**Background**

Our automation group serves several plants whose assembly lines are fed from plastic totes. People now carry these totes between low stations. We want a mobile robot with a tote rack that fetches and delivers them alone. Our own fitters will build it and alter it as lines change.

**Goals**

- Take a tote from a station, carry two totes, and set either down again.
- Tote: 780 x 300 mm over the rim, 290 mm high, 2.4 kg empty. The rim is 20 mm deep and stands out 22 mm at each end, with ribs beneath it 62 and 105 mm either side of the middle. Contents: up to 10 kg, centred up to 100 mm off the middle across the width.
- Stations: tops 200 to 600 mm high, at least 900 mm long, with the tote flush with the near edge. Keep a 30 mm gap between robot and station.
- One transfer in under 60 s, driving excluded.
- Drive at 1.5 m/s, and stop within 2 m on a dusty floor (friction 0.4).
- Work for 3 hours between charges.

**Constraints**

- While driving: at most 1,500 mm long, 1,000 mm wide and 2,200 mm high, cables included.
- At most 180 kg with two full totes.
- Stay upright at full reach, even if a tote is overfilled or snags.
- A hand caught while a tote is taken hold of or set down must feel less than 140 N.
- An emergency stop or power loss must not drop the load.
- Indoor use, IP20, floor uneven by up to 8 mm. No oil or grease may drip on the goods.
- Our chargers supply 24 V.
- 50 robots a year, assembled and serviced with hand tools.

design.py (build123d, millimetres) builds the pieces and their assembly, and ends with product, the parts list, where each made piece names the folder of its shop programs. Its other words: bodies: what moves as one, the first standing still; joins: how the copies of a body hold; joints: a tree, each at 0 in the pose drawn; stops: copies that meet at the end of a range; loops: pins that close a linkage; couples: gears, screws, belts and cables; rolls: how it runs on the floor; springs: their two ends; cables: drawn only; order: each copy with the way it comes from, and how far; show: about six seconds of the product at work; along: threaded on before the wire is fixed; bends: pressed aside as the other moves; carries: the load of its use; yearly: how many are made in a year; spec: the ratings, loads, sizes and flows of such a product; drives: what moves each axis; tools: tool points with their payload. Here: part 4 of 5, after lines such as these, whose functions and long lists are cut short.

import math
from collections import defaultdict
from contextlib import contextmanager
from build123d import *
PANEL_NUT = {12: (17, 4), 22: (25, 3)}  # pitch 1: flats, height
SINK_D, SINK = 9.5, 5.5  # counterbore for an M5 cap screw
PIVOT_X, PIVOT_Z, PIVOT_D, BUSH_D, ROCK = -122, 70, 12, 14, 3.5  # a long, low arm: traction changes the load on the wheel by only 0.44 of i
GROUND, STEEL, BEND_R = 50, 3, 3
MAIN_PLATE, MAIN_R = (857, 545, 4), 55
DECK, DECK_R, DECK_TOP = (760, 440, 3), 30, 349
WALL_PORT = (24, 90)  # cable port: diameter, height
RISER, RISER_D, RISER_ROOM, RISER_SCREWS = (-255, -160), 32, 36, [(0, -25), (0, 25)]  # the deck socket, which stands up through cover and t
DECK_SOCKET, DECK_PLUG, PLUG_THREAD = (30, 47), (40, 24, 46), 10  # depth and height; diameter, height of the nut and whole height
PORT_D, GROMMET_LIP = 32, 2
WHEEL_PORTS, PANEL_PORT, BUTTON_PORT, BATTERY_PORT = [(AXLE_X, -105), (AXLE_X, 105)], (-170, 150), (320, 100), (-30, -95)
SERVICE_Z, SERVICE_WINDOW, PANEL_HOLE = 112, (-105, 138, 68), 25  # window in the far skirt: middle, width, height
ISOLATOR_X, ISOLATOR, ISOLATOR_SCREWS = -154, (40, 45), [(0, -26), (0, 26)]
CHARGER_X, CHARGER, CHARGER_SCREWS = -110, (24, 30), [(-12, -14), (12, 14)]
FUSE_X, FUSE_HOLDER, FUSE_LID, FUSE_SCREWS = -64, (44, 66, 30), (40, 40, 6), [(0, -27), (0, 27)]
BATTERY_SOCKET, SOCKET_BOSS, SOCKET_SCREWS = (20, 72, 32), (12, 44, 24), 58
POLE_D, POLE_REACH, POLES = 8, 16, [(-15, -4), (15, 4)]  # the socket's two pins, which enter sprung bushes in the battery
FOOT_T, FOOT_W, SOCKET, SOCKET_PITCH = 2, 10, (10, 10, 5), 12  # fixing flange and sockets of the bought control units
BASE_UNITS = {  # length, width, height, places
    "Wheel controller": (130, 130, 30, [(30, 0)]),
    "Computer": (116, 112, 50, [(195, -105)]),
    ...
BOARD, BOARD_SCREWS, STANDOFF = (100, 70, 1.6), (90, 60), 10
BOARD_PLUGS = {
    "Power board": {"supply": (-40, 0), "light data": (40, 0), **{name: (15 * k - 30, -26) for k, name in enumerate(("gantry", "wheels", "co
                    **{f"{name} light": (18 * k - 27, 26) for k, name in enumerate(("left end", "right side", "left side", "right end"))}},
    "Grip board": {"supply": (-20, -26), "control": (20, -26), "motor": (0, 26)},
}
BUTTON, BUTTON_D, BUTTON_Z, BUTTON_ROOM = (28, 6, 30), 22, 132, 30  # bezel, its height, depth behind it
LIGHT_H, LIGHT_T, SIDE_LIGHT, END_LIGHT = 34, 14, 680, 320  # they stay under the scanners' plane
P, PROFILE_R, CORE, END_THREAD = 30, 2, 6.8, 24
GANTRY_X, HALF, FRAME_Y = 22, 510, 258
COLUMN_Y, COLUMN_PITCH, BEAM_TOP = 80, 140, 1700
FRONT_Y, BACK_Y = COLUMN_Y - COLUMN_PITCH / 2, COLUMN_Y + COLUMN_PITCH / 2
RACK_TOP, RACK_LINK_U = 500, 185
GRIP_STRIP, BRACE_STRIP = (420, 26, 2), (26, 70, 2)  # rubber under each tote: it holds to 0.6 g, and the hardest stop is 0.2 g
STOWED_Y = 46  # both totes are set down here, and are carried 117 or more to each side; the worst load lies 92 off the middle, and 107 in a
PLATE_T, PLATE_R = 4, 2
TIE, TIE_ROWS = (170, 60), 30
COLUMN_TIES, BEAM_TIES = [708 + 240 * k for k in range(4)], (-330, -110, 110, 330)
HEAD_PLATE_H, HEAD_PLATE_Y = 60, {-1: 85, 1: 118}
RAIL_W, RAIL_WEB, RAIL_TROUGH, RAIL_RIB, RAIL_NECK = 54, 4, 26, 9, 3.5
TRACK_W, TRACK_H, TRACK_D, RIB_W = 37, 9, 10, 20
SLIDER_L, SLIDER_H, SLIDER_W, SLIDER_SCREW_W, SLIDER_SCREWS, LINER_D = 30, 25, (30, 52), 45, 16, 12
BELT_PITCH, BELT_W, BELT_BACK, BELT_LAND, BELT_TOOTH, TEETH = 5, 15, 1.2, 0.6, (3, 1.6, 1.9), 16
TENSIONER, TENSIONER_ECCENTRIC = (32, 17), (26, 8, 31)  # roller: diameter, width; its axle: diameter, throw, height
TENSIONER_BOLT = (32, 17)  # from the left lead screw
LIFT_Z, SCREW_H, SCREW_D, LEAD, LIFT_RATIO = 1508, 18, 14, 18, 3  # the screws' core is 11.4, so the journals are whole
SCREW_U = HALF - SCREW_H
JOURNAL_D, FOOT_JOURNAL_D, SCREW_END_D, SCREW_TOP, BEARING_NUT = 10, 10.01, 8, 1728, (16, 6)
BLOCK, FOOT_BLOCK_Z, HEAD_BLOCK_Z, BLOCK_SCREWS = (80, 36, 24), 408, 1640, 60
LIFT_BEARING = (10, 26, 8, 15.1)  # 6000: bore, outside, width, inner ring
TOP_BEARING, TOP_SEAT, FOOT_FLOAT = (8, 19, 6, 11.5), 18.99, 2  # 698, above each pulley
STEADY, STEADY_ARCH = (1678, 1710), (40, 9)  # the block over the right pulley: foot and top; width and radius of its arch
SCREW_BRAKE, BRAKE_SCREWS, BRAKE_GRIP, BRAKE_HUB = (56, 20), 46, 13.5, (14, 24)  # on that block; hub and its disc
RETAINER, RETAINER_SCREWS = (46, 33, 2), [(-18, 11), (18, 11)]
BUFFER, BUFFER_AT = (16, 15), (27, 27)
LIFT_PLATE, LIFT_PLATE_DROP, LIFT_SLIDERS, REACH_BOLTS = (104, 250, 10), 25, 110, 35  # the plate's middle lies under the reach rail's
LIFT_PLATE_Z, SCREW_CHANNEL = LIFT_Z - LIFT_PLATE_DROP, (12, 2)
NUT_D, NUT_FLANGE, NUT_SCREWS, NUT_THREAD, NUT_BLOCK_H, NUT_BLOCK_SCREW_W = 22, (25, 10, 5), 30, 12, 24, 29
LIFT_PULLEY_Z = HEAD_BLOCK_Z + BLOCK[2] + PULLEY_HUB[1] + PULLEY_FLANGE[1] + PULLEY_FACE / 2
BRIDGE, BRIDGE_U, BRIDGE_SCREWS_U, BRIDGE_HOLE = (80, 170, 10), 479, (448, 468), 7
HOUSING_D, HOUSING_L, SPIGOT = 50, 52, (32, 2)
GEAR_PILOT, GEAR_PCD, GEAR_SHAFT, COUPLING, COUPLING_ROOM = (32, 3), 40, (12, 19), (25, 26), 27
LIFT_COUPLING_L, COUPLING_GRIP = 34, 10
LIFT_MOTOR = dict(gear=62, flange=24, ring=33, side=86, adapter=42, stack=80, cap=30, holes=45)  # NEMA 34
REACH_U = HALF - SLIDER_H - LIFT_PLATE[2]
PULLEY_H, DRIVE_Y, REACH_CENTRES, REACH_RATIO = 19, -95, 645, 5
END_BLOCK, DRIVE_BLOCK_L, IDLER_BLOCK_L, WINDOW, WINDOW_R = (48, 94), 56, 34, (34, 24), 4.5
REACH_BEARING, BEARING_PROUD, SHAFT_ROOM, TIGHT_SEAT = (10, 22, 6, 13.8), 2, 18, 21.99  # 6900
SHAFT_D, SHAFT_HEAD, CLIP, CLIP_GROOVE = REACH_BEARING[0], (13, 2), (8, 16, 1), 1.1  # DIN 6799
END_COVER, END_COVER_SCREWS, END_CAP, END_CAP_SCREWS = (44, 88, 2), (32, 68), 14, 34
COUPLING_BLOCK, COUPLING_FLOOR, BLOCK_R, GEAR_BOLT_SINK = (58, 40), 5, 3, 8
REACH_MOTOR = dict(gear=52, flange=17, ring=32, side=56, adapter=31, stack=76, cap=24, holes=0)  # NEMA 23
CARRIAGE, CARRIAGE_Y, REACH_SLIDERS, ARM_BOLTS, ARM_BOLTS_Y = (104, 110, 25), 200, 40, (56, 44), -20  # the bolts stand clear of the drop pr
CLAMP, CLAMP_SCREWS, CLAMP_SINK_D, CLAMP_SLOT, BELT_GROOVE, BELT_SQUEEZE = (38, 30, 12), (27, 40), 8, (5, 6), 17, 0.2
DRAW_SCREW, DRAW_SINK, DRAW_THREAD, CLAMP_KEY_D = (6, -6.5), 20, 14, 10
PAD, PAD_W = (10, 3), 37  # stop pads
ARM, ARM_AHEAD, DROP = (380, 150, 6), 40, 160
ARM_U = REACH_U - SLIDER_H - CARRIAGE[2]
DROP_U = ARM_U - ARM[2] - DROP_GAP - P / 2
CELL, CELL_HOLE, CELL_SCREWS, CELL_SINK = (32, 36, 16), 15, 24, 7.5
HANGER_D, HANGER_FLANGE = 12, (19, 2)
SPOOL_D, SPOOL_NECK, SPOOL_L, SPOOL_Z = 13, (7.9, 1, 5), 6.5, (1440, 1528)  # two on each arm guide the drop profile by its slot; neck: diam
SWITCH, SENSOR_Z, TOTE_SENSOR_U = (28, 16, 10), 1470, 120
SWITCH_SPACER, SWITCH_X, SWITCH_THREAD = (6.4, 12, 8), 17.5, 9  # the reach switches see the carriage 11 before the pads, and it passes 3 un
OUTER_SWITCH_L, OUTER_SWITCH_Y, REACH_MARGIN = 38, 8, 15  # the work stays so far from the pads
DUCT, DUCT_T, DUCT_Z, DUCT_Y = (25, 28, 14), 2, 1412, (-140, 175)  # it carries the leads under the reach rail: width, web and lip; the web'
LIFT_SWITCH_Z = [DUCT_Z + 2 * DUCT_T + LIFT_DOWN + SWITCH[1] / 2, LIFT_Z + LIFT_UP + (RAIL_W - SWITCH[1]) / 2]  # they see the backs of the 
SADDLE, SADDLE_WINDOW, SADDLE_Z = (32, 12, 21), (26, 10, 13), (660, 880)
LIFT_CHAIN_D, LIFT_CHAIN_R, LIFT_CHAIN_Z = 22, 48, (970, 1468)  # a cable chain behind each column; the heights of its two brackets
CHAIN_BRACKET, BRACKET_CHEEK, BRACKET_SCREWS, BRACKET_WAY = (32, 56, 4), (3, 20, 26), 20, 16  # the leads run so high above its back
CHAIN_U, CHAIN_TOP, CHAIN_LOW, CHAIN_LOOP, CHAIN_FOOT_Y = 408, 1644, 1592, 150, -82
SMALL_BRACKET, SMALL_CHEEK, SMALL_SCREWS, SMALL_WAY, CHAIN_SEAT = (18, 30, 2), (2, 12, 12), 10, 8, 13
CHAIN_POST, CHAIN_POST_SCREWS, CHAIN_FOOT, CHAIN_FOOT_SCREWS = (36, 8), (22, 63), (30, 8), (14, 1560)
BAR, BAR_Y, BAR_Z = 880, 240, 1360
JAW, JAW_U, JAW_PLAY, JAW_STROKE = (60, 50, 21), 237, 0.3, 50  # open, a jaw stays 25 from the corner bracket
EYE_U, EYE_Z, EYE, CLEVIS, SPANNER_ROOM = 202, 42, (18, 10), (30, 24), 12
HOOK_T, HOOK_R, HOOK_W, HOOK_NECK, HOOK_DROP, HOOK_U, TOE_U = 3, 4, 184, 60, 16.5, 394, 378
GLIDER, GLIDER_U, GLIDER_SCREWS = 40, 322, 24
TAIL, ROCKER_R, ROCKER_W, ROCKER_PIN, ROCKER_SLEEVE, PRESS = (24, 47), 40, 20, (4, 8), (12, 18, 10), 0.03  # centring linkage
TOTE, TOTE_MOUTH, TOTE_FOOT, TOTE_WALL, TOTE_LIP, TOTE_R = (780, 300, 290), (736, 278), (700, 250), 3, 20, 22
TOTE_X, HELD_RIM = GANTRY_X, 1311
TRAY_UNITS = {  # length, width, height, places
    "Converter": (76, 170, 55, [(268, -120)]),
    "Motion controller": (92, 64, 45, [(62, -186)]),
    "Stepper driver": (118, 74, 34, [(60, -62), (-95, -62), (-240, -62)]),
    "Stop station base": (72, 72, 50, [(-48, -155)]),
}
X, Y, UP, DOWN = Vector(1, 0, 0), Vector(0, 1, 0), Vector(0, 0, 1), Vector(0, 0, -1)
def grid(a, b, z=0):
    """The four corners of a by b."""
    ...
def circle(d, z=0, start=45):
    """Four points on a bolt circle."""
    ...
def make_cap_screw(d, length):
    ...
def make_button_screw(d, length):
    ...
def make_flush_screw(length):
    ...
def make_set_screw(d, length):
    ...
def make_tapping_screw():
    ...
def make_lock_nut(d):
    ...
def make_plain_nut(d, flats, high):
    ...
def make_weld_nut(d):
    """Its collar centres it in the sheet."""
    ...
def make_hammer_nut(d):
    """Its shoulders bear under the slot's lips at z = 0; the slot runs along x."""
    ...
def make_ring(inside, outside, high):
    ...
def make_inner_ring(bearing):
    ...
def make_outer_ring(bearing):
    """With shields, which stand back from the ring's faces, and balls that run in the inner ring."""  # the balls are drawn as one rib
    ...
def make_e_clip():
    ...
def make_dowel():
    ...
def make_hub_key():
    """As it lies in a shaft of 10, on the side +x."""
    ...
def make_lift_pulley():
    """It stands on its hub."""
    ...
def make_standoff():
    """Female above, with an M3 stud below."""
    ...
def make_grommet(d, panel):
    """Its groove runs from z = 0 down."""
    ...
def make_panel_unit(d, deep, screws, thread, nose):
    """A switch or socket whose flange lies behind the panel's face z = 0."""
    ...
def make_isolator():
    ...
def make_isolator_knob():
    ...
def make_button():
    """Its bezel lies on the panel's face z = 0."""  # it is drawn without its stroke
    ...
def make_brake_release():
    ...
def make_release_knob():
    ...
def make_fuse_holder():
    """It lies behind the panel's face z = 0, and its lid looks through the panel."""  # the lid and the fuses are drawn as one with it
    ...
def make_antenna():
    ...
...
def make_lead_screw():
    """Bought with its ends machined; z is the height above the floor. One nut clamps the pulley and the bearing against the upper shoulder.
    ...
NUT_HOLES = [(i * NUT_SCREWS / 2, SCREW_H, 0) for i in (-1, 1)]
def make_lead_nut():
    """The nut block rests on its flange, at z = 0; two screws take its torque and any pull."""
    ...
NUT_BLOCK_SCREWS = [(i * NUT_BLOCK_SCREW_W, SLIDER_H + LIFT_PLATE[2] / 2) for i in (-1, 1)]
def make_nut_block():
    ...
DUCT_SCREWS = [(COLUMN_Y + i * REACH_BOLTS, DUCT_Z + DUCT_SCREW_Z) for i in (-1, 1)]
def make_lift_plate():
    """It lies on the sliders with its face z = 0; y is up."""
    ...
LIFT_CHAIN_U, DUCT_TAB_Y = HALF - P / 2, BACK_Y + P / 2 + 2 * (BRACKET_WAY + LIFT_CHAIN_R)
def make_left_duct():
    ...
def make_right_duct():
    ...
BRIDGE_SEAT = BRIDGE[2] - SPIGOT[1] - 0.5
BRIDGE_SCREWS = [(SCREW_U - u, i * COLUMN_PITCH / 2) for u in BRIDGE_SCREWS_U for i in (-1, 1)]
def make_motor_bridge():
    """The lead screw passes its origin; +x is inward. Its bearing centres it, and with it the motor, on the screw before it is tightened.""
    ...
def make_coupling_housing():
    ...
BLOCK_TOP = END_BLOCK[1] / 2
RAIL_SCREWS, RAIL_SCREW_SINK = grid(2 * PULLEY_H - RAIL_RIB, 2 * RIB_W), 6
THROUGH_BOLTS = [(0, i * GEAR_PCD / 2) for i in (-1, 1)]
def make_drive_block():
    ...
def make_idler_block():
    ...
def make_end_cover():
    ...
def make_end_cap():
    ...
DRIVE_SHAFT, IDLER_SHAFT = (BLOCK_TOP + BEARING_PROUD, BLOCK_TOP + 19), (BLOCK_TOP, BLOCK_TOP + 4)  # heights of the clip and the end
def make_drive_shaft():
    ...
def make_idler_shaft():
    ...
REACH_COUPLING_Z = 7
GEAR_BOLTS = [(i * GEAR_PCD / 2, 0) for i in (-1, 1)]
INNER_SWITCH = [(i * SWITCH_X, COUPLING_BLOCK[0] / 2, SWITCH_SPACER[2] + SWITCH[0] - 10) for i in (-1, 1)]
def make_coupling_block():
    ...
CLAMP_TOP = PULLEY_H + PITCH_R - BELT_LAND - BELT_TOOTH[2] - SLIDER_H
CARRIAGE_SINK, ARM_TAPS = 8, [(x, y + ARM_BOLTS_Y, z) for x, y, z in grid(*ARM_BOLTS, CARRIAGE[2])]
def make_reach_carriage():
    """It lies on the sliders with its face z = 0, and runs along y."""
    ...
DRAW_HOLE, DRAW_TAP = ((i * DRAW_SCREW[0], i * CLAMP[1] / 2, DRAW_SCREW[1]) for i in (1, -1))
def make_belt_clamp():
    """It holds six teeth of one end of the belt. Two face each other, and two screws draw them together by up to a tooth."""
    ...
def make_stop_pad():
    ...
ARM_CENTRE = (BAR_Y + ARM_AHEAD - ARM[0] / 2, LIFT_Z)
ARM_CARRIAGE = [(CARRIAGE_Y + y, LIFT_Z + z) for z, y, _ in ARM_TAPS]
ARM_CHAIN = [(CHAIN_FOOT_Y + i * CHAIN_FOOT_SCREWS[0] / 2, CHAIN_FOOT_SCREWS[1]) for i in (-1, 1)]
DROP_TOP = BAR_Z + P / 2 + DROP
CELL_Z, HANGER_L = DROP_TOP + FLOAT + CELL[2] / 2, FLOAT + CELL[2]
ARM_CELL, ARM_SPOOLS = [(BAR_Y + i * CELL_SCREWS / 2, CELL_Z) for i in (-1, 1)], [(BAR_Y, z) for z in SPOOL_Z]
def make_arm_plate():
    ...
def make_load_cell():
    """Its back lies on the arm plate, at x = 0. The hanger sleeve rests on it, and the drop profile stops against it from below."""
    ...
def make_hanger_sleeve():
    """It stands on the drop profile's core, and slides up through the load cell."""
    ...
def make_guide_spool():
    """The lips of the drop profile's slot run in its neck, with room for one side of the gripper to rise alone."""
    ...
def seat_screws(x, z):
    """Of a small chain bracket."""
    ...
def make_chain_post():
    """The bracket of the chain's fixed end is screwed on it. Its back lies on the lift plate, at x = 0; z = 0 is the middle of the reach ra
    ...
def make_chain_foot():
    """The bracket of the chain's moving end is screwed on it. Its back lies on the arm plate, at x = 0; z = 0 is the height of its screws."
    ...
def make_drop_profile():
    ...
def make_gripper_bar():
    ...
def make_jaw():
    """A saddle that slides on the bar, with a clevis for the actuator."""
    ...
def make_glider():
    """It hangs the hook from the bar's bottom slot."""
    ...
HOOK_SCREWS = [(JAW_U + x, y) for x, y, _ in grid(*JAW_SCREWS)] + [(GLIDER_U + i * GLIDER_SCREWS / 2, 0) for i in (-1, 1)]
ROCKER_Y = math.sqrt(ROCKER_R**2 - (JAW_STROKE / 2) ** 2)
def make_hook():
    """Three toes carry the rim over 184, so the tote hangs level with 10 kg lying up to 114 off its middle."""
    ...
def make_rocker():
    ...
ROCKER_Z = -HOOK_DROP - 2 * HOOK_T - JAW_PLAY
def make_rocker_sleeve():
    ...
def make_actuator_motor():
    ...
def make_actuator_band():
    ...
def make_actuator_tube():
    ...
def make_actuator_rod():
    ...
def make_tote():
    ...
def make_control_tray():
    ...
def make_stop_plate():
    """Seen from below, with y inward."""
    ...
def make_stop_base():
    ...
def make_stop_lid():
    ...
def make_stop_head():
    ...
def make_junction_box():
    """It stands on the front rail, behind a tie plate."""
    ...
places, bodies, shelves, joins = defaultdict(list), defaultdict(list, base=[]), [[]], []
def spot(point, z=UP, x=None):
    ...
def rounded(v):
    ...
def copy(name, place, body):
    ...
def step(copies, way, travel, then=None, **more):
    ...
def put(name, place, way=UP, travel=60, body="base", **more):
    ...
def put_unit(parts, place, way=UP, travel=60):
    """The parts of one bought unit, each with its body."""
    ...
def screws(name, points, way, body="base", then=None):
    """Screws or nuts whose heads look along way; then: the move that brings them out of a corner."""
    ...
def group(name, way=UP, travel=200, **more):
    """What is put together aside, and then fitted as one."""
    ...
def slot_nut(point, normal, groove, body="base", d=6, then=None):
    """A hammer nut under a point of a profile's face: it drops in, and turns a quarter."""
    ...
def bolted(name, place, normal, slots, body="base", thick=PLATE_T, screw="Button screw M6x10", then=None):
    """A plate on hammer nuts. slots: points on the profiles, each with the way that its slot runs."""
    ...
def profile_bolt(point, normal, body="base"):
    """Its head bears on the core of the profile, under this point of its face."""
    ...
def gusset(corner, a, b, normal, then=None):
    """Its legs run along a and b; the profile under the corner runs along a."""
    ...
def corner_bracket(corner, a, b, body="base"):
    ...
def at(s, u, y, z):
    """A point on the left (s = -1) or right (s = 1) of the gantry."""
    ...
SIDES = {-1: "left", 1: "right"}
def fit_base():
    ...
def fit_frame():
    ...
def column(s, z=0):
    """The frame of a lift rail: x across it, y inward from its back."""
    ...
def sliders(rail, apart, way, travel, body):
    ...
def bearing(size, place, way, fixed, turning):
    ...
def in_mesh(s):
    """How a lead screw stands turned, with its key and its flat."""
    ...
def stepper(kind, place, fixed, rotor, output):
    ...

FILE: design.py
def fit_lift():
    for s, side in SIDES.items():
        out, screw, axis = s * X, f"{side} screw", Pos(0, SCREW_H)
        under = column(s, LIFT_PLATE_Z - LIFT_PLATE[1] / 2 - NUT_BLOCK_H)
        put("Bearing block", column(s, FOOT_BLOCK_Z), UP, 1300)
        screws("Button screw M6x16", [at(s, HALF + PLATE_T, *p) for p in block_screws(FOOT_BLOCK_Z)], out)
        put("Buffer", column(s, FOOT_TOP) * Pos(*BUFFER_AT), UP, 20)
        with group(f"{side} lift axis", UP, 1300):
            put("Lift rail", column(s, FOOT_TOP))
            sliders(column(s, LIFT_PLATE_Z) * Rot(0, 180, 0), LIFT_SLIDERS, UP, 300, "lift")
            plate = spot(at(s, HALF - SLIDER_H, COLUMN_Y, LIFT_PLATE_Z), -out, -s * Y)
            put("Lift plate", plate, -out, body="lift")
            screws("Cap screw M5x12", moved(plate, [(x, y, LIFT_PLATE[2] - SINK) for x, y in slider_screws(LIFT_SLIDERS)]), -out, "lift")
            put("Nut block", under, -out, body="lift")
            screws("Cap screw M5x30", moved(under, [(*p, SINK) for p in NUT_BLOCK_SCREWS]), DOWN, "lift")
            spindle, _ = step([copy("Lead screw", column(s) * in_mesh(s), screw), copy("Lead nut", under * axis, "lift")], DOWN, 1300)
            screws("Cap screw M4x14", moved(under * Pos(0, 0, -NUT_FLANGE[2]), NUT_HOLES), DOWN, "lift")
            _, ring = bearing(6000, column(s, FOOT_SHOULDER - LIFT_BEARING[2]) * axis, DOWN, "base", screw)
            joins.append([ring, spindle, "press"])
        for z in COLUMN_TIES:  # the rail stands on the foot block, and its threads set the plates' heights
            bolted("Tie plate", spot(at(s, HALF, COLUMN_Y, z), out, Y), out, [(at(s, HALF, COLUMN_Y + a, z + b), UP) for a, b, _ in grid(COLUMN_PITCH, TIE_ROWS)])
            screws("Button screw M6x12", [at(s, HALF + PLATE_T, COLUMN_Y + a, z + b) for a, b, _ in grid(2 * RIB_W, TIE_ROWS)], out)
        head = column(s, HEAD_BLOCK_Z)
        with group(f"{side} head block", UP, 140):
            put("Bearing block", head)
            put("Buffer", head * Pos(*BUFFER_AT) * Rot(180, 0, 0), DOWN, 20)
        bolted(f"{side.title()} head plate", spot(at(s, HALF + PLATE_T * (s < 0), HEAD_PLATE_Y[s], BEAM_TOP - HEAD_PLATE_H / 2), X, Y), out, [(at(s, HALF, *p), UP) for p in HEAD_UPRIGHTS])
        screws("Button screw M6x16", [at(s, HALF + PLATE_T, *p) for p in block_screws(HEAD_BLOCK_Z)], out)
        bearing(6000, column(s, HEAD_SHOULDER) * axis, UP, "base", screw)
        put("Retainer", column(s, HEAD_TOP) * axis, UP, 80)
        screws("Button screw M4x8", moved(column(s, HEAD_TOP + RETAINER[2]), RETAINER_SCREWS), UP)
        key = column(s, LIFT_KEY_Z) * in_mesh(s)
        put("Hub key", key, key.x_axis.direction, 10, screw)
        put("Lift pulley", column(s, HEAD_TOP) * in_mesh(s), UP, 70, screw)
        put("Bearing nut", column(s, PULLEY_TOP) * axis, UP, 40, screw)
    put("Lift belt", Pos(at(-1, SCREW_U, COLUMN_Y, LIFT_PULLEY_Z - BELT_W / 2)), None, in_place="threaded")
    with group("steady", UP, 60):
        block = put("Steady block", column(1))
        ring, _ = bearing(698, column(1, STEADY[1] - TOP_BEARING[2]) * Pos(0, SCREW_H), UP, "base", "right screw")
        joins.append([ring, block, "press"])
    screws("Button screw M6x16", [at(1, HALF + PLATE_T, *p) for p in STEADY_SCREWS], X)
    step([copy("Screw brake", column(1, STEADY[1]) * Pos(0, SCREW_H), "base"), copy("Screw brake hub", column(1, STEADY[1]) * in_mesh(1), "right screw")], UP, 30)
    screws("Cap screw M4x20", moved(column(1, BRAKE_GRIP), BRAKE_HOLES), UP)
    for y in (FRONT_Y, BACK_Y):
        put("Beam rail", spot(at(-1, HALF - P, y, BEAM_TOP - P / 2), X, UP))
    for s in SIDES:
        screws("Button screw M8x55", [at(s, HALF + PLATE_T, *p) for p in HEAD_RAILS], s * X)
        gusset(at(s, HALF, FRONT_Y - P / 2, BEAM_TOP), DOWN, -s * X, -Y)
    for z, way in ((BEAM_TOP, UP), (BEAM_TOP - P, DOWN)):
        for u in BEAM_TIES:
            bolted("Tie plate", spot(at(1, u, COLUMN_Y, z), way, Y), way, [(at(1, u + b, COLUMN_Y + a, z), X) for a, b, _ in grid(COLUMN_PITCH, TIE_ROWS)])
    bridge = Pos(at(-1, SCREW_U, COLUMN_Y, BEAM_TOP))
    for point in moved(bridge, BRIDGE_SCREWS):
        slot_nut(point, UP, X)
    with group("lift drive", UP, 60):
        flange = BRIDGE[2] + HOUSING_L
        shaft = stepper("Lift", bridge * Pos(0, 0, flange), "base", "lift rotor", "left screw")
        coupling = put("Lift coupling", column(-1, SCREW_TOP - COUPLING_GRIP) * in_mesh(-1), DOWN, 30, "left screw")
        joins.extend([coupling, other, "clamp"] for other in (shaft, "Lead screw-1"))
        put("Coupling housing", bridge * Pos(0, 0, BRIDGE[2]), DOWN)
        with group("bridge", DOWN, 60):
            plate = put("Motor bridge", bridge)
            ring, _ = bearing(698, bridge * Pos(0, 0, BRIDGE_SEAT - TOP_BEARING[2]), UP, "base", "left screw")
            joins.append([ring, plate, "press"])
        screws("Cap screw M5x65", moved(bridge, circle(GEAR_PCD, SINK)), DOWN)
    screws("Button screw M6x16", [p + UP * BRIDGE[2] for p in moved(bridge, BRIDGE_SCREWS)], UP)
    axle = bridge * Pos(*TENSIONER_AT)
    step([copy("Tensioner axle", axle, "base"), copy("Tensioner roller", axle * Pos(0, 0, -TENSIONER_DROP), "tensioner")], Y, 12, 70 * DOWN)
    screws("Cap screw M6x40", moved(bridge, [(*TENSIONER_BOLT, -TENSIONER_ECCENTRIC[2])]), DOWN)
    for s in SIDES:
        for z in SADDLE_Z:
            point = at(s, HALF - P / 2, BACK_Y + P / 2, z)
            bolted("Cable saddle", spot(point, Y, X), Y, [(point, UP)])
        point = at(s, LIFT_CHAIN_U, BACK_Y + P / 2, LIFT_CHAIN_Z[0])
        bolted("Chain bracket", spot(point, Y, -X), Y, [(point + UP * (i * BRACKET_SCREWS / 2), UP) for i in (-1, 1)])
    for z in LIFT_SWITCH_Z:
        point = at(-1, HALF - P / 2, FRONT_Y - P / 2, z)
        bolted("Limit switch", spot(point, -Y, X), -Y, [(point, UP)], thick=SWITCH[2], screw="Button screw M6x16")


def fit_end_block(s, name, y, length, rail_screw, shaft, clip, body):
    """An end block with its pulley; it looks away from the rail."""
    away = Y if y > 0 else -Y
    place = Pos(at(s, REACH_U - PULLEY_H, y, LIFT_Z)) * Rot(0, 0, 180 * (y > 0))
    block = put(name, place, away, body="lift")
    screws(rail_screw, [at(s, REACH_U - RAIL_RIB / 2, y, LIFT_Z + i * RIB_W) + away * (length / 2 - RAIL_SCREW_SINK) for i in (-1, 1)], away, "lift")
    bearing(6900, place * Pos(0, 0, clip - REACH_BEARING[2]), UP, "lift", body)
    put("Reach pulley", place, away, 50, body)
    with group(f"{body} shaft", DOWN, 125):
        copy_name = put(shaft, place, body=body)
        outer, _ = step([copy(f"Bearing 6900 {ring} ring", place * Pos(0, 0, -BLOCK_TOP), on) for ring, on in (("outer", "lift"), ("inner", body))], UP, 125)
        if shaft == "Drive shaft":
            put("Hub key", place, X, 10, body)
    joins.append([outer, block, "press"])
    put("E-clip", place * Pos(0, 0, clip), away.cross(UP), 20, body)
    step([copy("Set screw M4x4", spot(place.position + away * (REACH_BEARING[0] / 2 + 4), away), body)], away, 30)
    return place, away, copy_name


def reach_switch(name, point, normal, looks):
    put("Switch spacer", spot(point, normal), normal, 20, "lift")
    put(name, spot(point + normal * SWITCH_SPACER[2], normal, looks), normal, 20, "lift")
    screws("Button screw M6x25", [point + normal * (SWITCH_SPACER[2] + SWITCH[2])], normal, "lift")


def small_chain_bracket(s, y, z, body):
    """On the post or the foot, before that is fitted; z: the height of the chain."""
    place = Pos(at(s, CHAIN_U, y, z - SMALL_WAY))
    put("Small chain bracket", place, UP, 20, body)
    step([copy("Tapping screw", spot(p), body) for p in moved(place, seat_screws(0, SMALL_BRACKET[2]))], UP, 30)


def fit_duct(s):
    tab = at(s, LIFT_CHAIN_U, DUCT_TAB_Y, LIFT_CHAIN_Z[1])
    holes = [tab + UP * (i * BRACKET_SCREWS / 2) for i in (-1, 1)]
    with group(f"{SIDES[s]} duct", DOWN, 48, then=750 * Y):
        put(f"{SIDES[s].title()} duct", Pos(at(s, REACH_U, 0, DUCT_Z)), body="lift")
        put("Chain bracket", spot(tab, -Y, X), -Y, 20, "lift")
        screws("Button screw M6x16", [p - Y * CHAIN_BRACKET[2] for p in holes], -Y, "lift")
        screws("Lock nut M6", [p + Y * DUCT_T for p in holes], Y, "lift")
    screws("Button screw M4x8", [at(s, REACH_U - DUCT_T, *p) for p in DUCT_SCREWS], -s * X, "lift")


def fit_reach(s):
    side, out = SIDES[s], s * X
    rail = spot(at(s, REACH_U, REACH_RAIL_Y, LIFT_Z), Y, DOWN * s)
    carriage = spot(at(s, REACH_U - SLIDER_H, CARRIAGE_Y, LIFT_Z), -out, UP * s)
    pulley = f"{side} pulley"
    with group(f"{side} reach axis", -out, 120):
        put("Reach rail", rail, body="lift")
        sliders(rail * Pos(0, 0, CARRIAGE_Y - REACH_RAIL_Y), REACH_SLIDERS, -Y, 320, "reach")
        drive, near, shaft = fit_end_block(s, "Drive block", DRIVE_Y, DRIVE_BLOCK_L, "Cap screw M5x60", "Drive shaft", DRIVE_SHAFT[0], pulley)
        idler, far, _ = fit_end_block(s, "Idler block", DRIVE_Y + REACH_CENTRES, IDLER_BLOCK_L, "Cap screw M5x40", "Idler shaft", IDLER_SHAFT[0], f"{side} idler")
        with group(f"{side} reach drive", UP, 40):
            output = stepper("Reach", drive * Pos(0, 0, BLOCK_TOP + COUPLING_BLOCK[1]), "lift", f"{side} reach rotor", pulley)
            coupling = put("Reach coupling", drive * Pos(0, 0, BLOCK_TOP + REACH_COUPLING_Z), DOWN, 30, pulley)
            joins.extend([coupling, other, "clamp"] for other in (output, shaft))
            put("Coupling block", drive * Pos(0, 0, BLOCK_TOP), DOWN, body="lift")
            screws("Cap screw M5x40", moved(drive, [(x, y, BLOCK_TOP + GEAR_BOLT_SINK) for x, y in GEAR_BOLTS]), DOWN, "lift")
        step([copy("Cap screw M5x85", spot(p, DOWN), "lift") for p in moved(drive, [(x, y, WINDOW[1] / 2) for x, y in THROUGH_BOLTS])], DOWN, 150)
        put("End cap", drive * Pos(0, 0, -BLOCK_TOP), DOWN, body="lift")
        screws("Cap screw M4x16", moved(drive, [(i * END_CAP_SCREWS / 2, 0, 4.5 - END_CAP - BLOCK_TOP) for i in (-1, 1)]), DOWN, "lift")
        put("Reach belt", drive * Pos(0, 0, -BELT_W / 2) * Rot(0, 0, 90), None, body="lift", in_place="threaded")
        for place, way, length in ((drive, near, DRIVE_BLOCK_L), (idler, far, IDLER_BLOCK_L)):
            cover = spot(place.position + way * (length / 2), way, X)
            put("End cover", cover, way, body="lift")
            screws("Button screw M4x8", moved(cover, grid(*END_COVER_SCREWS, END_COVER[2])), way, "lift")
            pad = put("Stop pad", spot(place.position - way * (length / 2) - out * 13 + UP * PAD_W, way), -way, 10, "lift")
            joins.append([pad, ("Drive block" if length == DRIVE_BLOCK_L else "Idler block") + f"-{(s + 3) // 2}", "glue"])
        reach_switch("Outer switch", idler.position + Vector(-s * SWITCH_X, -OUTER_SWITCH_Y, BLOCK_TOP), UP, -Y)
        reach_switch("Limit switch", moved(drive * Pos(0, 0, BLOCK_TOP), INNER_SWITCH)[s < 0], Y, DOWN)
    screws("Button screw M6x20", moved(rail, [(w, RAIL_RIB, z) for w, _, z in REACH_RAIL_HOLES]), -out, "lift", -500 * Y)
    with group(f"{side} chain post", -out, 60, then=500 * Y):
        put("Chain post", spot(at(s, REACH_U, COLUMN_Y, LIFT_Z), UP, -out), body="lift")
        small_chain_bracket(s, COLUMN_Y, CHAIN_TOP, "lift")
    screws("Cap screw M4x16", [at(s, REACH_U - CHAIN_POST[1], COLUMN_Y + i * CHAIN_POST_SCREWS[0] / 2, LIFT_Z + CHAIN_POST_SCREWS[1]) for i in (-1, 1)], -out, "lift", 500 * Y)
    clamps = {j: carriage * Pos(0, j * CLAMP_SCREWS[1] / 2, CLAMP_TOP) * Rot(0, 0, 90 - 90 * j) for j in (-1, 1)}
    for j, place in clamps.items():
        put("Belt clamp", place, None, body="reach", path=[rounded(out * 2.5), [0, 100 * j, 0], [0, 0, -100], [0, 400 * j, 0]])
    for j, place in clamps.items():
        step([copy("Cap screw M4x30", spot(moved(place, [DRAW_HOLE])[0] - Y * j * DRAW_SINK, j * Y), "reach")], None, None, path=[[0, 100 * j, 0], [0, 0, -100], [0, 400 * j, 0]])
    put("Reach carriage", carriage, -out, body="reach")
    screws("Cap screw M5x25", moved(carriage, [(x, y, CARRIAGE[2] - CARRIAGE_SINK) for x, y in slider_screws(REACH_SLIDERS)]), -out, "reach", 500 * Y)
    screws("Cap screw M4x25", moved(carriage, grid(*CLAMP_SCREWS, CARRIAGE[2] - SINK)), -out, "reach", 500 * Y)
    fit_duct(s)
    put("Arm plate", spot(at(s, ARM_U - ARM[2] * (s > 0), *ARM_CENTRE), X, Y), -out, body="reach")
    screws("Button screw M6x16", [at(s, ARM_U - ARM[2], *p) for p in ARM_CARRIAGE], -out, "reach")
    with group(f"{side} chain foot", -out, 60):
        put("Chain foot", spot(at(s, ARM_U - ARM[2], CHAIN_FOOT_Y, CHAIN_FOOT_SCREWS[1]), UP, -out), body="reach")
        small_chain_bracket(s, CHAIN_FOOT_Y, CHAIN_LOW, "reach")
    screws("Cap screw M4x14", [at(s, ARM_U - ARM[2] - CHAIN_FOOT[1], *p) for p in ARM_CHAIN], -out, "reach")
    step([copy("Guide spool", spot(at(s, ARM_U - ARM[2], *p), -out), "reach") for p in ARM_SPOOLS], -out, 20)
    screws("Button screw M4x12", [at(s, ARM_U - ARM[2] - SPOOL_L, *p) for p in ARM_SPOOLS], -out, "reach")
    put("Load cell", spot(at(s, ARM_U - ARM[2], BAR_Y, CELL_Z), UP, -out), -out, body="reach")
    screws("Cap screw M5x30", [at(s, ARM_U - ARM[2] - CELL[0] + CELL_SINK, *p) for p in ARM_CELL], -out, "reach", 500 * Y)


def fit_gripper():
    """The jaws are tried on a tote before the rocker and the actuator tie them together."""
    middle = Vector(GANTRY_X, BAR_Y, BAR_Z)
    with group("gripper", DOWN, 110, then=200 * Y):
        put("Gripper bar", spot(middle - X * (BAR / 2), X, DOWN), body="gripper")
        slot_nut(middle + DOWN * (P / 2), DOWN, X, "gripper")
        for s, side in SIDES.items():
            jaw, place = f"{side} jaw", Pos(middle) * Rot(0, 0, 90 - 90 * s)
            put("Jaw", place * Pos(JAW_U, 0, 0), s * X, 260, jaw)
            put("Glider", place * Pos(GLIDER_U, 0, 0), s * X, 130, jaw)
            foot = at(s, DROP_U, BAR_Y, BAR_Z + P / 2)
            put("Drop profile", spot(foot, UP, -s * X), body="gripper")
            profile_bolt(foot + DOWN * P, DOWN, "gripper")
            corner_bracket(foot - s * X * (P / 2), -s * X, UP, "gripper")
            put("Hook", place, DOWN, 30, jaw)
            step([copy("Tapping screw", spot(p, DOWN), jaw) for p in moved(place, [(x, y, -HOOK_DROP - HOOK_T) for x, y in HOOK_SCREWS])], DOWN, 15)
            joins.append([put("Bar cap", spot(middle + s * X * (BAR / 2), s * X, UP), s * X, 20, "gripper"), "Gripper bar-1", "press"])
    for s in SIDES:
        top = at(s, DROP_U, BAR_Y, DROP_TOP)
        put("Hanger sleeve", Pos(top), UP, 40, "gripper")
        screws("Button screw M8x45", [top + UP * (HANGER_L + HANGER_FLANGE[1])], UP, "gripper")
    sensor = at(1, DROP_U, BAR_Y + P / 2, SENSOR_Z)  # it looks down on the station, past the bar and the closed hook
    bolted("Station sensor", spot(sensor, Y, DOWN), Y, [(sensor, UP)], "gripper", SWITCH[2], "Button screw M6x16")
    sensor = at(-1, TOTE_SENSOR_U, BAR_Y + P / 2, BAR_Z)
    bolted("Tote sensor", spot(sensor, Y, DOWN), Y, [(sensor, X)], "gripper", SWITCH[2], "Button screw M6x16")
    opened = {name: rounded(s * X * JAW_STROKE) for s, side in SIDES.items() for name in bodies[f"{side} jaw"]}
    put("Tote", Pos(TOTE_X, BAR_Y, HELD_RIM - TOTE[2]), Y, 400, "tote", aside=opened)
    rocker = Pos(middle + UP * ROCKER_Z) * Rot(0, 0, math.degrees(math.atan2(ROCKER_Y, -JAW_STROKE / 2)))
    with group("rocker", DOWN, 12, then=250 * Y):
        lever = put("Rocker", rocker, body="rocker")
        for i in (1, -1):
            joins.append([put("Rocker pin", rocker * Pos(i * ROCKER_R, 0, HOOK_T * 2 + 0.3 - ROCKER_PIN[1]), UP, 15, "rocker"), lever, "press"])
    put("Rocker sleeve", Pos(middle + DOWN * (P / 2)), DOWN, 14, "gripper", then=250 * Y)
    put("Button screw M6x16", spot(middle + DOWN * (P / 2 + ROCKER_SLEEVE[2]), DOWN), DOWN, 18, "gripper", then=250 * Y)
    put_unit({"Actuator motor": "left jaw", "Actuator band": "left jaw", "Actuator tube": "left jaw", "Actuator rod": "right jaw"}, spot(middle + UP * EYE_Z, X, UP), Y)
    for s, side in SIDES.items():
        pin = middle + Vector(s * EYE_U, 0, EYE_Z)
        put("Lock nut M6", spot(pin + DOWN * (CLEVIS[1] / 2), DOWN, Y), Y, 30, f"{side} jaw")
        screws("Cap screw M6x35", [pin + UP * (CLEVIS[1] / 2)], UP, f"{side} jaw")


def fit_rack_tote():
    tote = put("Tote", Pos(TOTE_X, STOWED_Y, RACK_TOP + GRIP_STRIP[2]), Y, 400)
    joins.extend([tote, f"{name}-{k}", "rests"] for name in ("Grip strip", "Brace strip") for k in (1, 2))


def copies(name, piece):
    return [place * piece for place in places[name]]


fit_base()
fit_frame()
fit_lift()
fit_reach(-1)
fit_reach(1)
fit_gripper()
fit_rack_tote()

if __name__ == "__main__":
    assembly = Compound(children=[
        *copies("Main plate", make_main_plate()),  # Main plate
        *copies("Floor pan", make_floor_pan()),  # Floor pan
        *copies("Side wall", make_side_wall()),  # Side wall
        *copies("End wall", make_end_wall()),  # End wall
        *copies("Scanner plate", make_scanner_plate()),  # Scanner plate
        *copies("Scanner guard", make_scanner_guard()),  # Scanner guard
        *copies("Ballast", make_ballast()),  # Ballast
        *copies("Deck plate", make_deck_plate()),  # Deck plate
        *copies("Deck post", make_deck_post()),  # Deck post
        *copies("Deck spacer", make_deck_spacer()),  # Deck spacer
        *copies("Battery strap", make_battery_strap()),  # Battery strap
        *copies("Battery door", make_battery_door()),  # Battery door
        *copies("Camera bracket", make_camera_bracket()),  # Camera bracket
        *copies("Top cover", make_top_cover()),  # Top cover
        *copies("Side skirt", make_side_skirt()),  # Side skirt
        *copies("Service skirt", make_service_skirt()),  # Service skirt
        *copies("End skirt", make_end_skirt()),  # End skirt
        *copies("Front skirt", make_front_skirt()),  # Front skirt
        *copies("Skirt strip", make_skirt_strip()),  # Skirt strip
        *copies("Left carrier", make_left_carrier()),  # Left carrier
        *copies("Right carrier", make_right_carrier()),  # Right carrier
        *copies("Pivot block", make_pivot_block()),  # Pivot block
        *copies("Pivot pin", make_pivot_pin()),  # Pivot pin
        *copies("Wheel spring", make_wheel_spring()),  # Wheel spring
        *copies("Spring guide", make_spring_guide()),  # Spring guide
        *copies("Wheel hub", make_wheel_hub()),  # Wheel hub
        *copies("Wheel tread", make_wheel_tread()),  # Wheel tread
        *copies("Axle washer", make_axle_washer()),  # Axle washer
        *copies("Power board", make_power_board()),  # Power board
        *copies("Grip board", make_grip_board()),  # Grip board
        *copies("Deck rail", make_deck_rail()),  # Deck rail
        *copies("Frame rail", make_frame_rail()),  # Frame rail
        *copies("Side rail", make_side_rail()),  # Side rail
        *copies("Upright", make_upright()),  # Upright
        *copies("Beam rail", make_beam_rail()),  # Beam rail
        *copies("Rack rail", make_rack_rail()),  # Rack rail
        *copies("Rack link", make_rack_link()),  # Rack link
        *copies("Brace", make_brace()),  # Brace
        *copies("Shelf post", make_shelf_post()),  # Shelf post
        *copies("Shelf arm", make_shelf_arm()),  # Shelf arm
        *copies("Shelf bar", make_shelf_bar()),  # Shelf bar
        *copies("Corner cube", make_corner_cube()),  # Corner cube
        *copies("Gusset", make_gusset()),  # Gusset
        *copies("Tie plate", make_tie_plate()),  # Tie plate
        *copies("Foot plate", make_foot_plate()),  # Foot plate
        *copies("Left head plate", make_left_head_plate()),  # Left head plate
        *copies("Right head plate", make_right_head_plate()),  # Right head plate
        *copies("Control tray", make_control_tray()),  # Control tray
        *copies("Stop plate", make_stop_plate()),  # Stop plate
        *copies("Board lid", make_board_lid()),  # Board lid
        *copies("Lift rail", make_lift_rail()),  # Lift rail
        *copies("Bearing block", make_bearing_block()),  # Bearing block
        *copies("Steady block", make_steady_block()),  # Steady block
        *copies("Retainer", make_retainer()),  # Retainer
        *copies("Lift plate", make_lift_plate()),  # Lift plate
        *copies("Nut block", make_nut_block()),  # Nut block
        *copies("Left duct", make_left_duct()),  # Left duct
        *copies("Right duct", make_right_duct()),  # Right duct
        *copies("Motor bridge", make_motor_bridge()),  # Motor bridge
        *copies("Coupling housing", make_coupling_housing()),  # Coupling housing
        *copies("Reach rail", make_reach_rail()),  # Reach rail
        *copies("Drive block", make_drive_block()),  # Drive block
        *copies("Idler block", make_idler_block()),  # Idler block
        *copies("Coupling block", make_coupling_block()),  # Coupling block
        *copies("End cover", make_end_cover()),  # End cover
        *copies("End cap", make_end_cap()),  # End cap
        *copies("Drive shaft", make_drive_shaft()),  # Drive shaft
        *copies("Idler shaft", make_idler_shaft()),  # Idler shaft
        *copies("Reach carriage", make_reach_carriage()),  # Reach carriage
        *copies("Belt clamp", make_belt_clamp()),  # Belt clamp
        *copies("Arm plate", make_arm_plate()),  # Arm plate
        *copies("Chain post", make_chain_post()),  # Chain post
        *copies("Chain foot", make_chain_foot()),  # Chain foot
        *copies("Guide spool", make_guide_spool()),  # Guide spool
        *copies("Hanger sleeve", make_hanger_sleeve()),  # Hanger sleeve
        *copies("Drop profile", make_drop_profile()),  # Drop profile
        *copies("Gripper bar", make_gripper_bar()),  # Gripper bar
        *copies("Jaw", make_jaw()),  # Jaw
        *copies("Glider", make_glider()),  # Glider
        *copies("Hook", make_hook()),  # Hook
        *copies("Rocker", make_rocker()),  # Rocker
        *copies("Rocker sleeve", make_rocker_sleeve()),  # Rocker sleeve
        *copies("Tote", make_tote()),  # Tote
        *copies("Bumper", make_bumper()),  # Bumper
        *copies("Deck socket", make_deck_socket()),  # Deck socket
        *copies("Deck plug", make_deck_plug()),  # Deck plug
        *copies("Reset button", make_button()),  # Reset button
        *copies("Brake release", make_brake_release()),  # Brake release
        *copies("Release knob", make_release_knob()),  # Release knob
        *copies("Antenna", make_antenna()),  # Antenna
        *copies("Panel nut M12", make_plain_nut(12, *PANEL_NUT[12])),  # Panel nut M12
        *copies("Panel nut M22", make_plain_nut(22, *PANEL_NUT[22])),  # Panel nut M22

        *copies("Grip strip", make_grip_strip()),  # Grip strip
        *copies("Brace strip", make_grip_strip(BRACE_STRIP)),  # Brace strip
        *copies("Bar cap", make_bar_cap()),  # Bar cap
        *copies("Plate grommet", make_grommet(PORT_D, MAIN_PLATE[2])),  # Plate grommet
        *copies("Wall grommet", make_grommet(WALL_PORT[0], STEEL)),  # Wall grommet
        *copies("Cable saddle", make_cable_saddle()),  # Cable saddle
        *copies("Chain bracket", make_chain_bracket()),  # Chain bracket
        *copies("Small chain bracket", make_small_chain_bracket()),  # Small chain bracket
        *copies("Battery pad", make_battery_pad()),  # Battery pad
        *copies("Isolator", make_isolator()),  # Isolator
        *copies("Isolator knob", make_isolator_knob()),  # Isolator knob
        *copies("Charging socket", make_panel_unit(*CHARGER, CHARGER_SCREWS, 3, 18)),  # Charging socket
        *copies("Weld nut M4", make_weld_nut(4)),  # Weld nut M4
        *copies("Weld nut M5", make_weld_nut(5)),  # Weld nut M5
        *copies("Weld nut M8", make_weld_nut(8)),  # Weld nut M8
        *copies("Castor plate", make_castor_plate()),  # Castor plate
        *copies("Castor fork", make_castor_fork()),  # Castor fork
        *copies("Castor wheel", make_castor_wheel()),  # Castor wheel
        *copies("Wheel gearbox", make_wheel_gearbox()),  # Wheel gearbox
        *copies("Wheel axle", make_wheel_axle()),  # Wheel axle
        *copies("Wheel stator", make_wheel_stator()),  # Wheel stator
        *copies("Wheel rotor", make_wheel_rotor()),  # Wheel rotor
        *copies("Wheel brake", make_wheel_brake()),  # Wheel brake
        *copies("Wheel encoder", make_wheel_encoder()),  # Wheel encoder
        *copies("Axle key", make_axle_key()),  # Axle key
        *copies("Pivot bush", make_pivot_bush()),  # Pivot bush
        *copies("Battery", make_battery()),  # Battery
        *copies("Battery socket", make_battery_socket()),  # Battery socket
        *copies("Battery contact", make_battery_contact()),  # Battery contact
        *copies("Scanner head", make_scanner_head()),  # Scanner head
        *copies("Scanner body", make_scanner_body()),  # Scanner body
        *copies("Camera", make_camera()),  # Camera
        *copies("Side light", make_light(SIDE_LIGHT)),  # Side light
        *copies("End light", make_light(END_LIGHT)),  # End light
        *copies("Wheel controller", make_control_unit(*BASE_UNITS["Wheel controller"][:3], 13)),  # Wheel controller
        *copies("Computer", make_control_unit(*BASE_UNITS["Computer"][:3], 11)),  # Computer
        *copies("Router", make_control_unit(*BASE_UNITS["Router"][:3])),  # Router
        *copies("Safety controller", make_control_unit(*BASE_UNITS["Safety controller"][:3])),  # Safety controller
        *copies("Inertial sensor", make_control_unit(*BASE_UNITS["Inertial sensor"][:3])),  # Inertial sensor
        *copies("Contactor", make_control_unit(*BASE_UNITS["Contactor"][:3])),  # Contactor
        *copies("Precharge relay", make_control_unit(*BASE_UNITS["Precharge relay"][:3])),  # Precharge relay
        *copies("Main fuse", make_fuse_holder()),  # Main fuse
        *copies("Fuse block", make_control_unit(*BASE_UNITS["Fuse block"][:3])),  # Fuse block
        *copies("Converter", make_control_unit(*TRAY_UNITS["Converter"][:3])),  # Converter
        *copies("Motion controller", make_control_unit(*TRAY_UNITS["Motion controller"][:3])),  # Motion controller
        *copies("Stepper driver", make_control_unit(*TRAY_UNITS["Stepper driver"][:3], 9)),  # Stepper driver
        *copies("Stop station base", make_stop_base()),  # Stop station base
        *copies("Stop station lid", make_stop_lid()),  # Stop station lid
        *copies("Stop station head", make_stop_head()),  # Stop station head
        *copies("Junction box", make_junction_box()),  # Junction box
        *copies("Limit switch", make_switch()),  # Limit switch
        *copies("Station sensor", make_switch()),  # Station sensor
        *copies("Tote sensor", make_switch()),  # Tote sensor
        *copies("Load cell", make_load_cell()),  # Load cell
        *copies("Outer switch", make_switch(OUTER_SWITCH_L)),  # Outer switch
        *copies("Switch spacer", make_ring(*SWITCH_SPACER)),  # Switch spacer
        *copies("Corner bracket", make_corner_bracket()),  # Corner bracket
        *copies("Slider", make_slider()),  # Slider
        *copies("Slider liner", make_slider_liner()),  # Slider liner
        *copies("Lead screw", make_lead_screw()),  # Lead screw
        *copies("Lead nut", make_lead_nut()),  # Lead nut
        *copies("Bearing nut", make_plain_nut(JOURNAL_D, *BEARING_NUT)),  # Bearing nut
        *copies("Screw brake", make_screw_brake()),  # Screw brake
        *copies("Screw brake hub", make_screw_brake_hub()),  # Screw brake hub
        *copies("Bearing 6000 outer ring", make_outer_ring(LIFT_BEARING)),  # Bearing 6000 outer ring
        *copies("Bearing 6000 inner ring", make_inner_ring(LIFT_BEARING)),  # Bearing 6000 inner ring
        *copies("Bearing 6900 outer ring", make_outer_ring(REACH_BEARING)),  # Bearing 6900 outer ring
        *copies("Bearing 6900 inner ring", make_inner_ring(REACH_BEARING)),  # Bearing 6900 inner ring
        *copies("Bearing 698 outer ring", make_outer_ring(TOP_BEARING)),  # Bearing 698 outer ring
        *copies("Bearing 698 inner ring", make_inner_ring(TOP_BEARING)),  # Bearing 698 inner ring
        *copies("Buffer", make_buffer()),  # Buffer
        *copies("Stop pad", make_stop_pad()),  # Stop pad
        *copies("Lift pulley", make_lift_pulley()),  # Lift pulley
        *copies("Hub key", make_hub_key()),  # Hub key
        *copies("Tensioner axle", make_tensioner_axle()),  # Tensioner axle
        *copies("Tensioner roller", make_tensioner_roller()),  # Tensioner roller
        *copies("Flush screw M4x10", make_flush_screw(10)),  # Flush screw M4x10
        *copies("Reach pulley", make_reach_pulley()),  # Reach pulley
        *copies("Lift belt", make_lift_belt()),  # Lift belt
        *copies("Reach belt", make_reach_belt()),  # Reach belt
        *copies("Lift coupling", make_coupling(SCREW_END_D, LIFT_COUPLING_L)),  # Lift coupling
        *copies("Reach coupling", make_coupling(SHAFT_D, COUPLING[1])),  # Reach coupling
        *copies("Lift gear flange", make_gear_flange(LIFT_MOTOR)),  # Lift gear flange
        *copies("Lift gear ring", make_gear_ring(LIFT_MOTOR)),  # Lift gear ring
        *copies("Lift gear output", make_gear_output(LIFT_MOTOR)),  # Lift gear output
        *copies("Lift adapter", make_motor_adapter(LIFT_MOTOR)),  # Lift adapter
        *copies("Lift stator", make_motor_stator(LIFT_MOTOR)),  # Lift stator
        *copies("Lift rotor", make_motor_rotor(LIFT_MOTOR)),  # Lift rotor
        *copies("Lift motor cap", make_motor_cap(LIFT_MOTOR)),  # Lift motor cap
        *copies("Reach gear flange", make_gear_flange(REACH_MOTOR)),  # Reach gear flange
        *copies("Reach gear ring", make_gear_ring(REACH_MOTOR)),  # Reach gear ring
        *copies("Reach gear output", make_gear_output(REACH_MOTOR)),  # Reach gear output
        *copies("Reach adapter", make_motor_adapter(REACH_MOTOR)),  # Reach adapter
        *copies("Reach stator", make_motor_stator(REACH_MOTOR)),  # Reach stator
        *copies("Reach rotor", make_motor_rotor(REACH_MOTOR)),  # Reach rotor
        *copies("Reach motor cap", make_motor_cap(REACH_MOTOR)),  # Reach motor cap
        *copies("Actuator motor", make_actuator_motor()),  # Actuator motor
        *copies("Actuator band", make_actuator_band()),  # Actuator band
        *copies("Actuator tube", make_actuator_tube()),  # Actuator tube
        *copies("Actuator rod", make_actuator_rod()),  # Actuator rod
        *copies("Rocker pin", make_dowel()),  # Rocker pin
        *copies("E-clip", make_e_clip()),  # E-clip
        *copies("Standoff", make_standoff()),  # Standoff
        *copies("Hammer nut M6", make_hammer_nut(6)),  # Hammer nut M6
        *copies("Hammer nut M5", make_hammer_nut(5)),  # Hammer nut M5
        *copies("Lock nut M6", make_lock_nut(6)),  # Lock nut M6
        *copies("Lock nut M8", make_lock_nut(8)),  # Lock nut M8
        *copies("Tapping screw", make_tapping_screw()),  # Tapping screw
        *copies("Button screw M4x8", make_button_screw(4, 8)),  # Button screw M4x8
        *copies("Button screw M4x12", make_button_screw(4, 12)),  # Button screw M4x12
        *copies("Button screw M5x10", make_button_screw(5, 10)),  # Button screw M5x10
        *copies("Button screw M5x12", make_button_screw(5, 12)),  # Button screw M5x12
        *copies("Button screw M5x16", make_button_screw(5, 16)),  # Button screw M5x16
        *copies("Button screw M6x10", make_button_screw(6, 10)),  # Button screw M6x10
        *copies("Button screw M6x12", make_button_screw(6, 12)),  # Button screw M6x12
        *copies("Button screw M6x16", make_button_screw(6, 16)),  # Button screw M6x16
        *copies("Button screw M6x20", make_button_screw(6, 20)),  # Button screw M6x20
        *copies("Button screw M6x25", make_button_screw(6, 25)),  # Button screw M6x25
        *copies("Button screw M8x16", make_button_screw(8, 16)),  # Button screw M8x16
        *copies("Button screw M8x20", make_button_screw(8, 20)),  # Button screw M8x20
        *copies("Button screw M8x40", make_button_screw(8, 40)),  # Button screw M8x40
        *copies("Button screw M8x45", make_button_screw(8, 45)),  # Button screw M8x45
        *copies("Button screw M8x55", make_button_screw(8, 55)),  # Button screw M8x55
        *copies("Cap screw M3x6", make_cap_screw(3, 6)),  # Cap screw M3x6
        *copies("Cap screw M3x8", make_cap_screw(3, 8)),  # Cap screw M3x8
        *copies("Cap screw M4x6", make_cap_screw(4, 6)),  # Cap screw M4x6
        *copies("Cap screw M4x14", make_cap_screw(4, 14)),  # Cap screw M4x14
        *copies("Cap screw M4x16", make_cap_screw(4, 16)),  # Cap screw M4x16
        *copies("Cap screw M4x20", make_cap_screw(4, 20)),  # Cap screw M4x20
        *copies("Cap screw M4x25", make_cap_screw(4, 25)),  # Cap screw M4x25
        *copies("Cap screw M4x30", make_cap_screw(4, 30)),  # Cap screw M4x30
        *copies("Cap screw M5x12", make_cap_screw(5, 12)),  # Cap screw M5x12
        *copies("Cap screw M5x25", make_cap_screw(5, 25)),  # Cap screw M5x25
        *copies("Cap screw M5x30", make_cap_screw(5, 30)),  # Cap screw M5x30
        *copies("Cap screw M5x40", make_cap_screw(5, 40)),  # Cap screw M5x40
        *copies("Cap screw M5x60", make_cap_screw(5, 60)),  # Cap screw M5x60
        *copies("Cap screw M5x65", make_cap_screw(5, 65)),  # Cap screw M5x65
        *copies("Cap screw M5x85", make_cap_screw(5, 85)),  # Cap screw M5x85
        *copies("Cap screw M6x16", make_cap_screw(6, 16)),  # Cap screw M6x16
        *copies("Cap screw M6x35", make_cap_screw(6, 35)),  # Cap screw M6x35
        *copies("Cap screw M6x40", make_cap_screw(6, 40)),  # Cap screw M6x40
        *copies("Set screw M4x4", make_set_screw(4, 4)),  # Set screw M4x4
        *copies("Set screw M5x8", make_set_screw(5, 8)),  # Set screw M5x8
    ])


# ---- Cables; the ties and clips that hold them on the profiles, rails, saddles, ducts and the chains' combs aren't drawn

BLACK_WIRE, RED_WIRE, GREY_WIRE, GREEN_WIRE = "black rubber", "red plastic", "#8c8c88 plastic", "#3f9150 plastic"
LEAD_PLUG, LEAD_PLUGS = (48, 16), {-1: (524, -160, 1321), 1: (526, -150, 1470)}  # in the inner reach switches' leads: length and diameter; places
LEAD_SLACK = {-1: [(565, -170, 1450)], 1: [(565, -150, 1400), (582, -150, 1345), (500, -160, 1320), (520, -170, 1420)]}
BOW = object()


def cable(d, finish, *way, bend=30):
    """way: the corners of its course, the name of a body where it passes on to that body, and BOW where it hangs free. Each corner is rounded over bend at most."""
    corners, body, free = [], "base", {}
    for item in way:
        if item is BOW:
            free = {len(corners) - 2: 0, len(corners) - 1: 1}
        elif isinstance(item, str):
            body = item
        else:
            corners.append((body, Vector(item)))
    legs = [b - a for (_, a), (_, b) in zip(corners, corners[1:])]
    room = [leg.length / (1 if k in (0, len(legs) - 1) else 2) for k, leg in enumerate(legs)]
    points = [(*corners[0], legs[0])]
    for k, (body, corner) in enumerate(corners[1:-1]):
        cut = min(room[k], room[k + 1], bend)
        if k in free:
            points.append((body, corner, legs[k + free[k]]))
        else:
            points += [(body, corner - legs[k].normalized() * cut, legs[k]), (body, corner + legs[k + 1].normalized() * cut, legs[k + 1])]
    points.append((*corners[-1], legs[-1]))
    kept = points[:1] + [b for a, b in zip(points, points[1:]) if (b[1] - a[1]).length > 2]
    return {"d": d, "finish": finish, "through": [[body, rounded(point), rounded(leg.normalized())] for body, point, leg in kept]}


def socket(name, k, which=0):
    """The floor of a control unit's socket, counted from -x."""
    length, width, high = {**BASE_UNITS, **TRAY_UNITS}[name][:3]
    return places[name][which].position + Vector(*unit_sockets(length, width)[k], high - SOCKET[2])


def plug(board, name):
    return places[board][0].position + Vector(*BOARD_PLUGS[board][name], BOARD[2])


def level(point, z):
    return Vector(Vector(point).X, Vector(point).Y, z)


def rise(point, z):
    return [Vector(point), level(point, z)]


def fall(point, z):
    return rise(point, z)[::-1]


def arch(d, finish, a, b, z, *via):
    return cable(d, finish, *rise(a, z), *[level(p, z) for p in via], *fall(b, z))


def coil(centre, r, turns, hand, pitch):
    """Spare length, wound about y; it begins at the upper corner on the side hand, going across."""
    square = [(hand, 1), (-hand, 1), (-hand, -1), (hand, -1)]
    return [Vector(centre) + Vector(square[k % 4][0] * r, -k * pitch / 4, square[k % 4][1] * r) for k in range(round(4 * turns))]


def to_panel(place, high, x, deep, z):
    """Down through a place in the service port, and past the wheel's pivot to the back of the isolator or the charging socket."""
    port, end = Vector(PANEL_PORT) + Vector(place), panel_back(x, deep, z)
    round_pivot = [Vector(ISOLATOR_X, end.Y - 28, z)] * (x > PIVOT_X)
    return [level(port, high), level(port, z), *round_pivot, end - Y * 28, end]


def panel_back(x, deep, z):
    return Vector(x, PAN_Y - STEEL - deep, z)


def behind_panel(d, finish, a, b, y):
    """From the back of one unit in the service window to the back of another."""
    return cable(d, finish, a, Vector(a.X, y, a.Z), Vector(b.X, y, b.Z), b)


def button_back(name, y=0, z=0):
    """The last 35 of a lead's way to it."""
    end = places[name][0].position + Vector(-BUTTON[2], y, z)
    return [end - X * 35, end]


def deck_pin(k, z):
    """One of four leads of the deck socket or its plug."""
    return Vector(*RISER, z) + Vector(grid(11, 11)[k])


def to_deck(k):
    return fall(deck_pin(k, DECK_TOP - DECK[2] - DECK_SOCKET[0]), 272)


def from_deck(k, z):
    return rise(deck_pin(k, places["Deck plug"][0].position.Z + DECK_PLUG[2] - PLUG_THREAD), z)


def power_cables():
    minus, plus, data = (Vector(BATTERY_BACK + SOCKET_BOSS[0], y, SOCKET_Z + z) for y, z in (*POLES, (-8, 6)))
    charge = minus + Vector(0, 2, -2)  # the charger's return is crimped into the minus pole, beside the main return
    fuse = [panel_back(FUSE_X + x, FUSE_HOLDER[2], z) for x, z in ((14, 138), (-12, 138), (-12, 120), (14, 126))]
    charger, port = panel_back(CHARGER_X + 5, CHARGER[1], SERVICE_Z), Vector(BATTERY_PORT)
    return [
        cable(7, RED_WIRE, plus, plus + X * 28, plus + Vector(28, 70, 0), fuse[0] - Y * 110, fuse[0]),
        behind_panel(7, RED_WIRE, fuse[1], panel_back(ISOLATOR_X - 9, ISOLATOR[1], 126), 204),
        cable(7, RED_WIRE, *rise(socket("Contactor", 0), 277), *to_panel((-4.5, 0), 277, ISOLATOR_X + 4, ISOLATOR[1], 98)),
        behind_panel(4, RED_WIRE, fuse[2], charger + UP * 4, 222),
        cable(4, BLACK_WIRE, charge, charge + X * 38, charge + Vector(38, 90, 0), (-40, 125, 128), (-40, 212, 128), charger + Vector(0, -30, -4), charger + DOWN * 4, bend=20),
        cable(3, GREY_WIRE, *rise(socket("Safety controller", 13), 328), *to_panel((6, 0), 328, CHARGER_X - 4, CHARGER[1], SERVICE_Z), bend=20),
        cable(3, RED_WIRE, fuse[3], fuse[3] - Y * 18, (-32, 205, 146), (-32, 75, 146), (330, 75, 146), *button_back("Brake release", 4, 4), bend=20),
        cable(3, GREY_WIRE, data, data + X * 36, level(port, data.Z) + Vector(7, 40), level(port, data.Z) + X * 7, level(port, 306) + X * 7, *fall(socket("Computer", 7), 306), bend=20),
        arch(4, RED_WIRE, socket("Contactor", 1), socket("Fuse block", 0), 238),
        arch(7, RED_WIRE, socket("Contactor", 2), socket("Contactor", 0, 1), 250),
        arch(7, RED_WIRE, socket("Contactor", 2, 1), socket("Fuse block", 1), 250),
        arch(4, RED_WIRE, socket("Contactor", 1, 1), socket("Precharge relay", 0), 244),
        arch(4, RED_WIRE, socket("Precharge relay", 1), socket("Contactor", 3, 1), 238),
        cable(7, BLACK_WIRE, minus, minus + X * 26, level(port, minus.Z) - X * 3, level(port, 292) - X * 3, *fall(socket("Fuse block", 2), 292)),
        arch(6, BLACK_WIRE, socket("Fuse block", 3), plug("Power board", "supply"), 300),
        *[arch(7, finish, socket("Fuse block", 5 + k), socket("Wheel controller", k), 254 + 8 * k) for k, finish in enumerate((BLACK_WIRE, RED_WIRE, RED_WIRE))],
        arch(4, BLACK_WIRE, plug("Power board", "wheels"), socket("Wheel controller", 7), 208),
        arch(5, BLACK_WIRE, plug("Power board", "computer"), socket("Computer", 0), 296),
        arch(4, BLACK_WIRE, plug("Power board", "router"), socket("Router", 0), 236),
        arch(4, BLACK_WIRE, plug("Power board", "safety"), socket("Safety controller", 0), 303),
        cable(9, BLACK_WIRE, *rise(socket("Fuse block", 4), 282), *to_deck(2)),
        cable(6, BLACK_WIRE, *rise(plug("Power board", "gantry"), 296), *to_deck(0)),
    ]
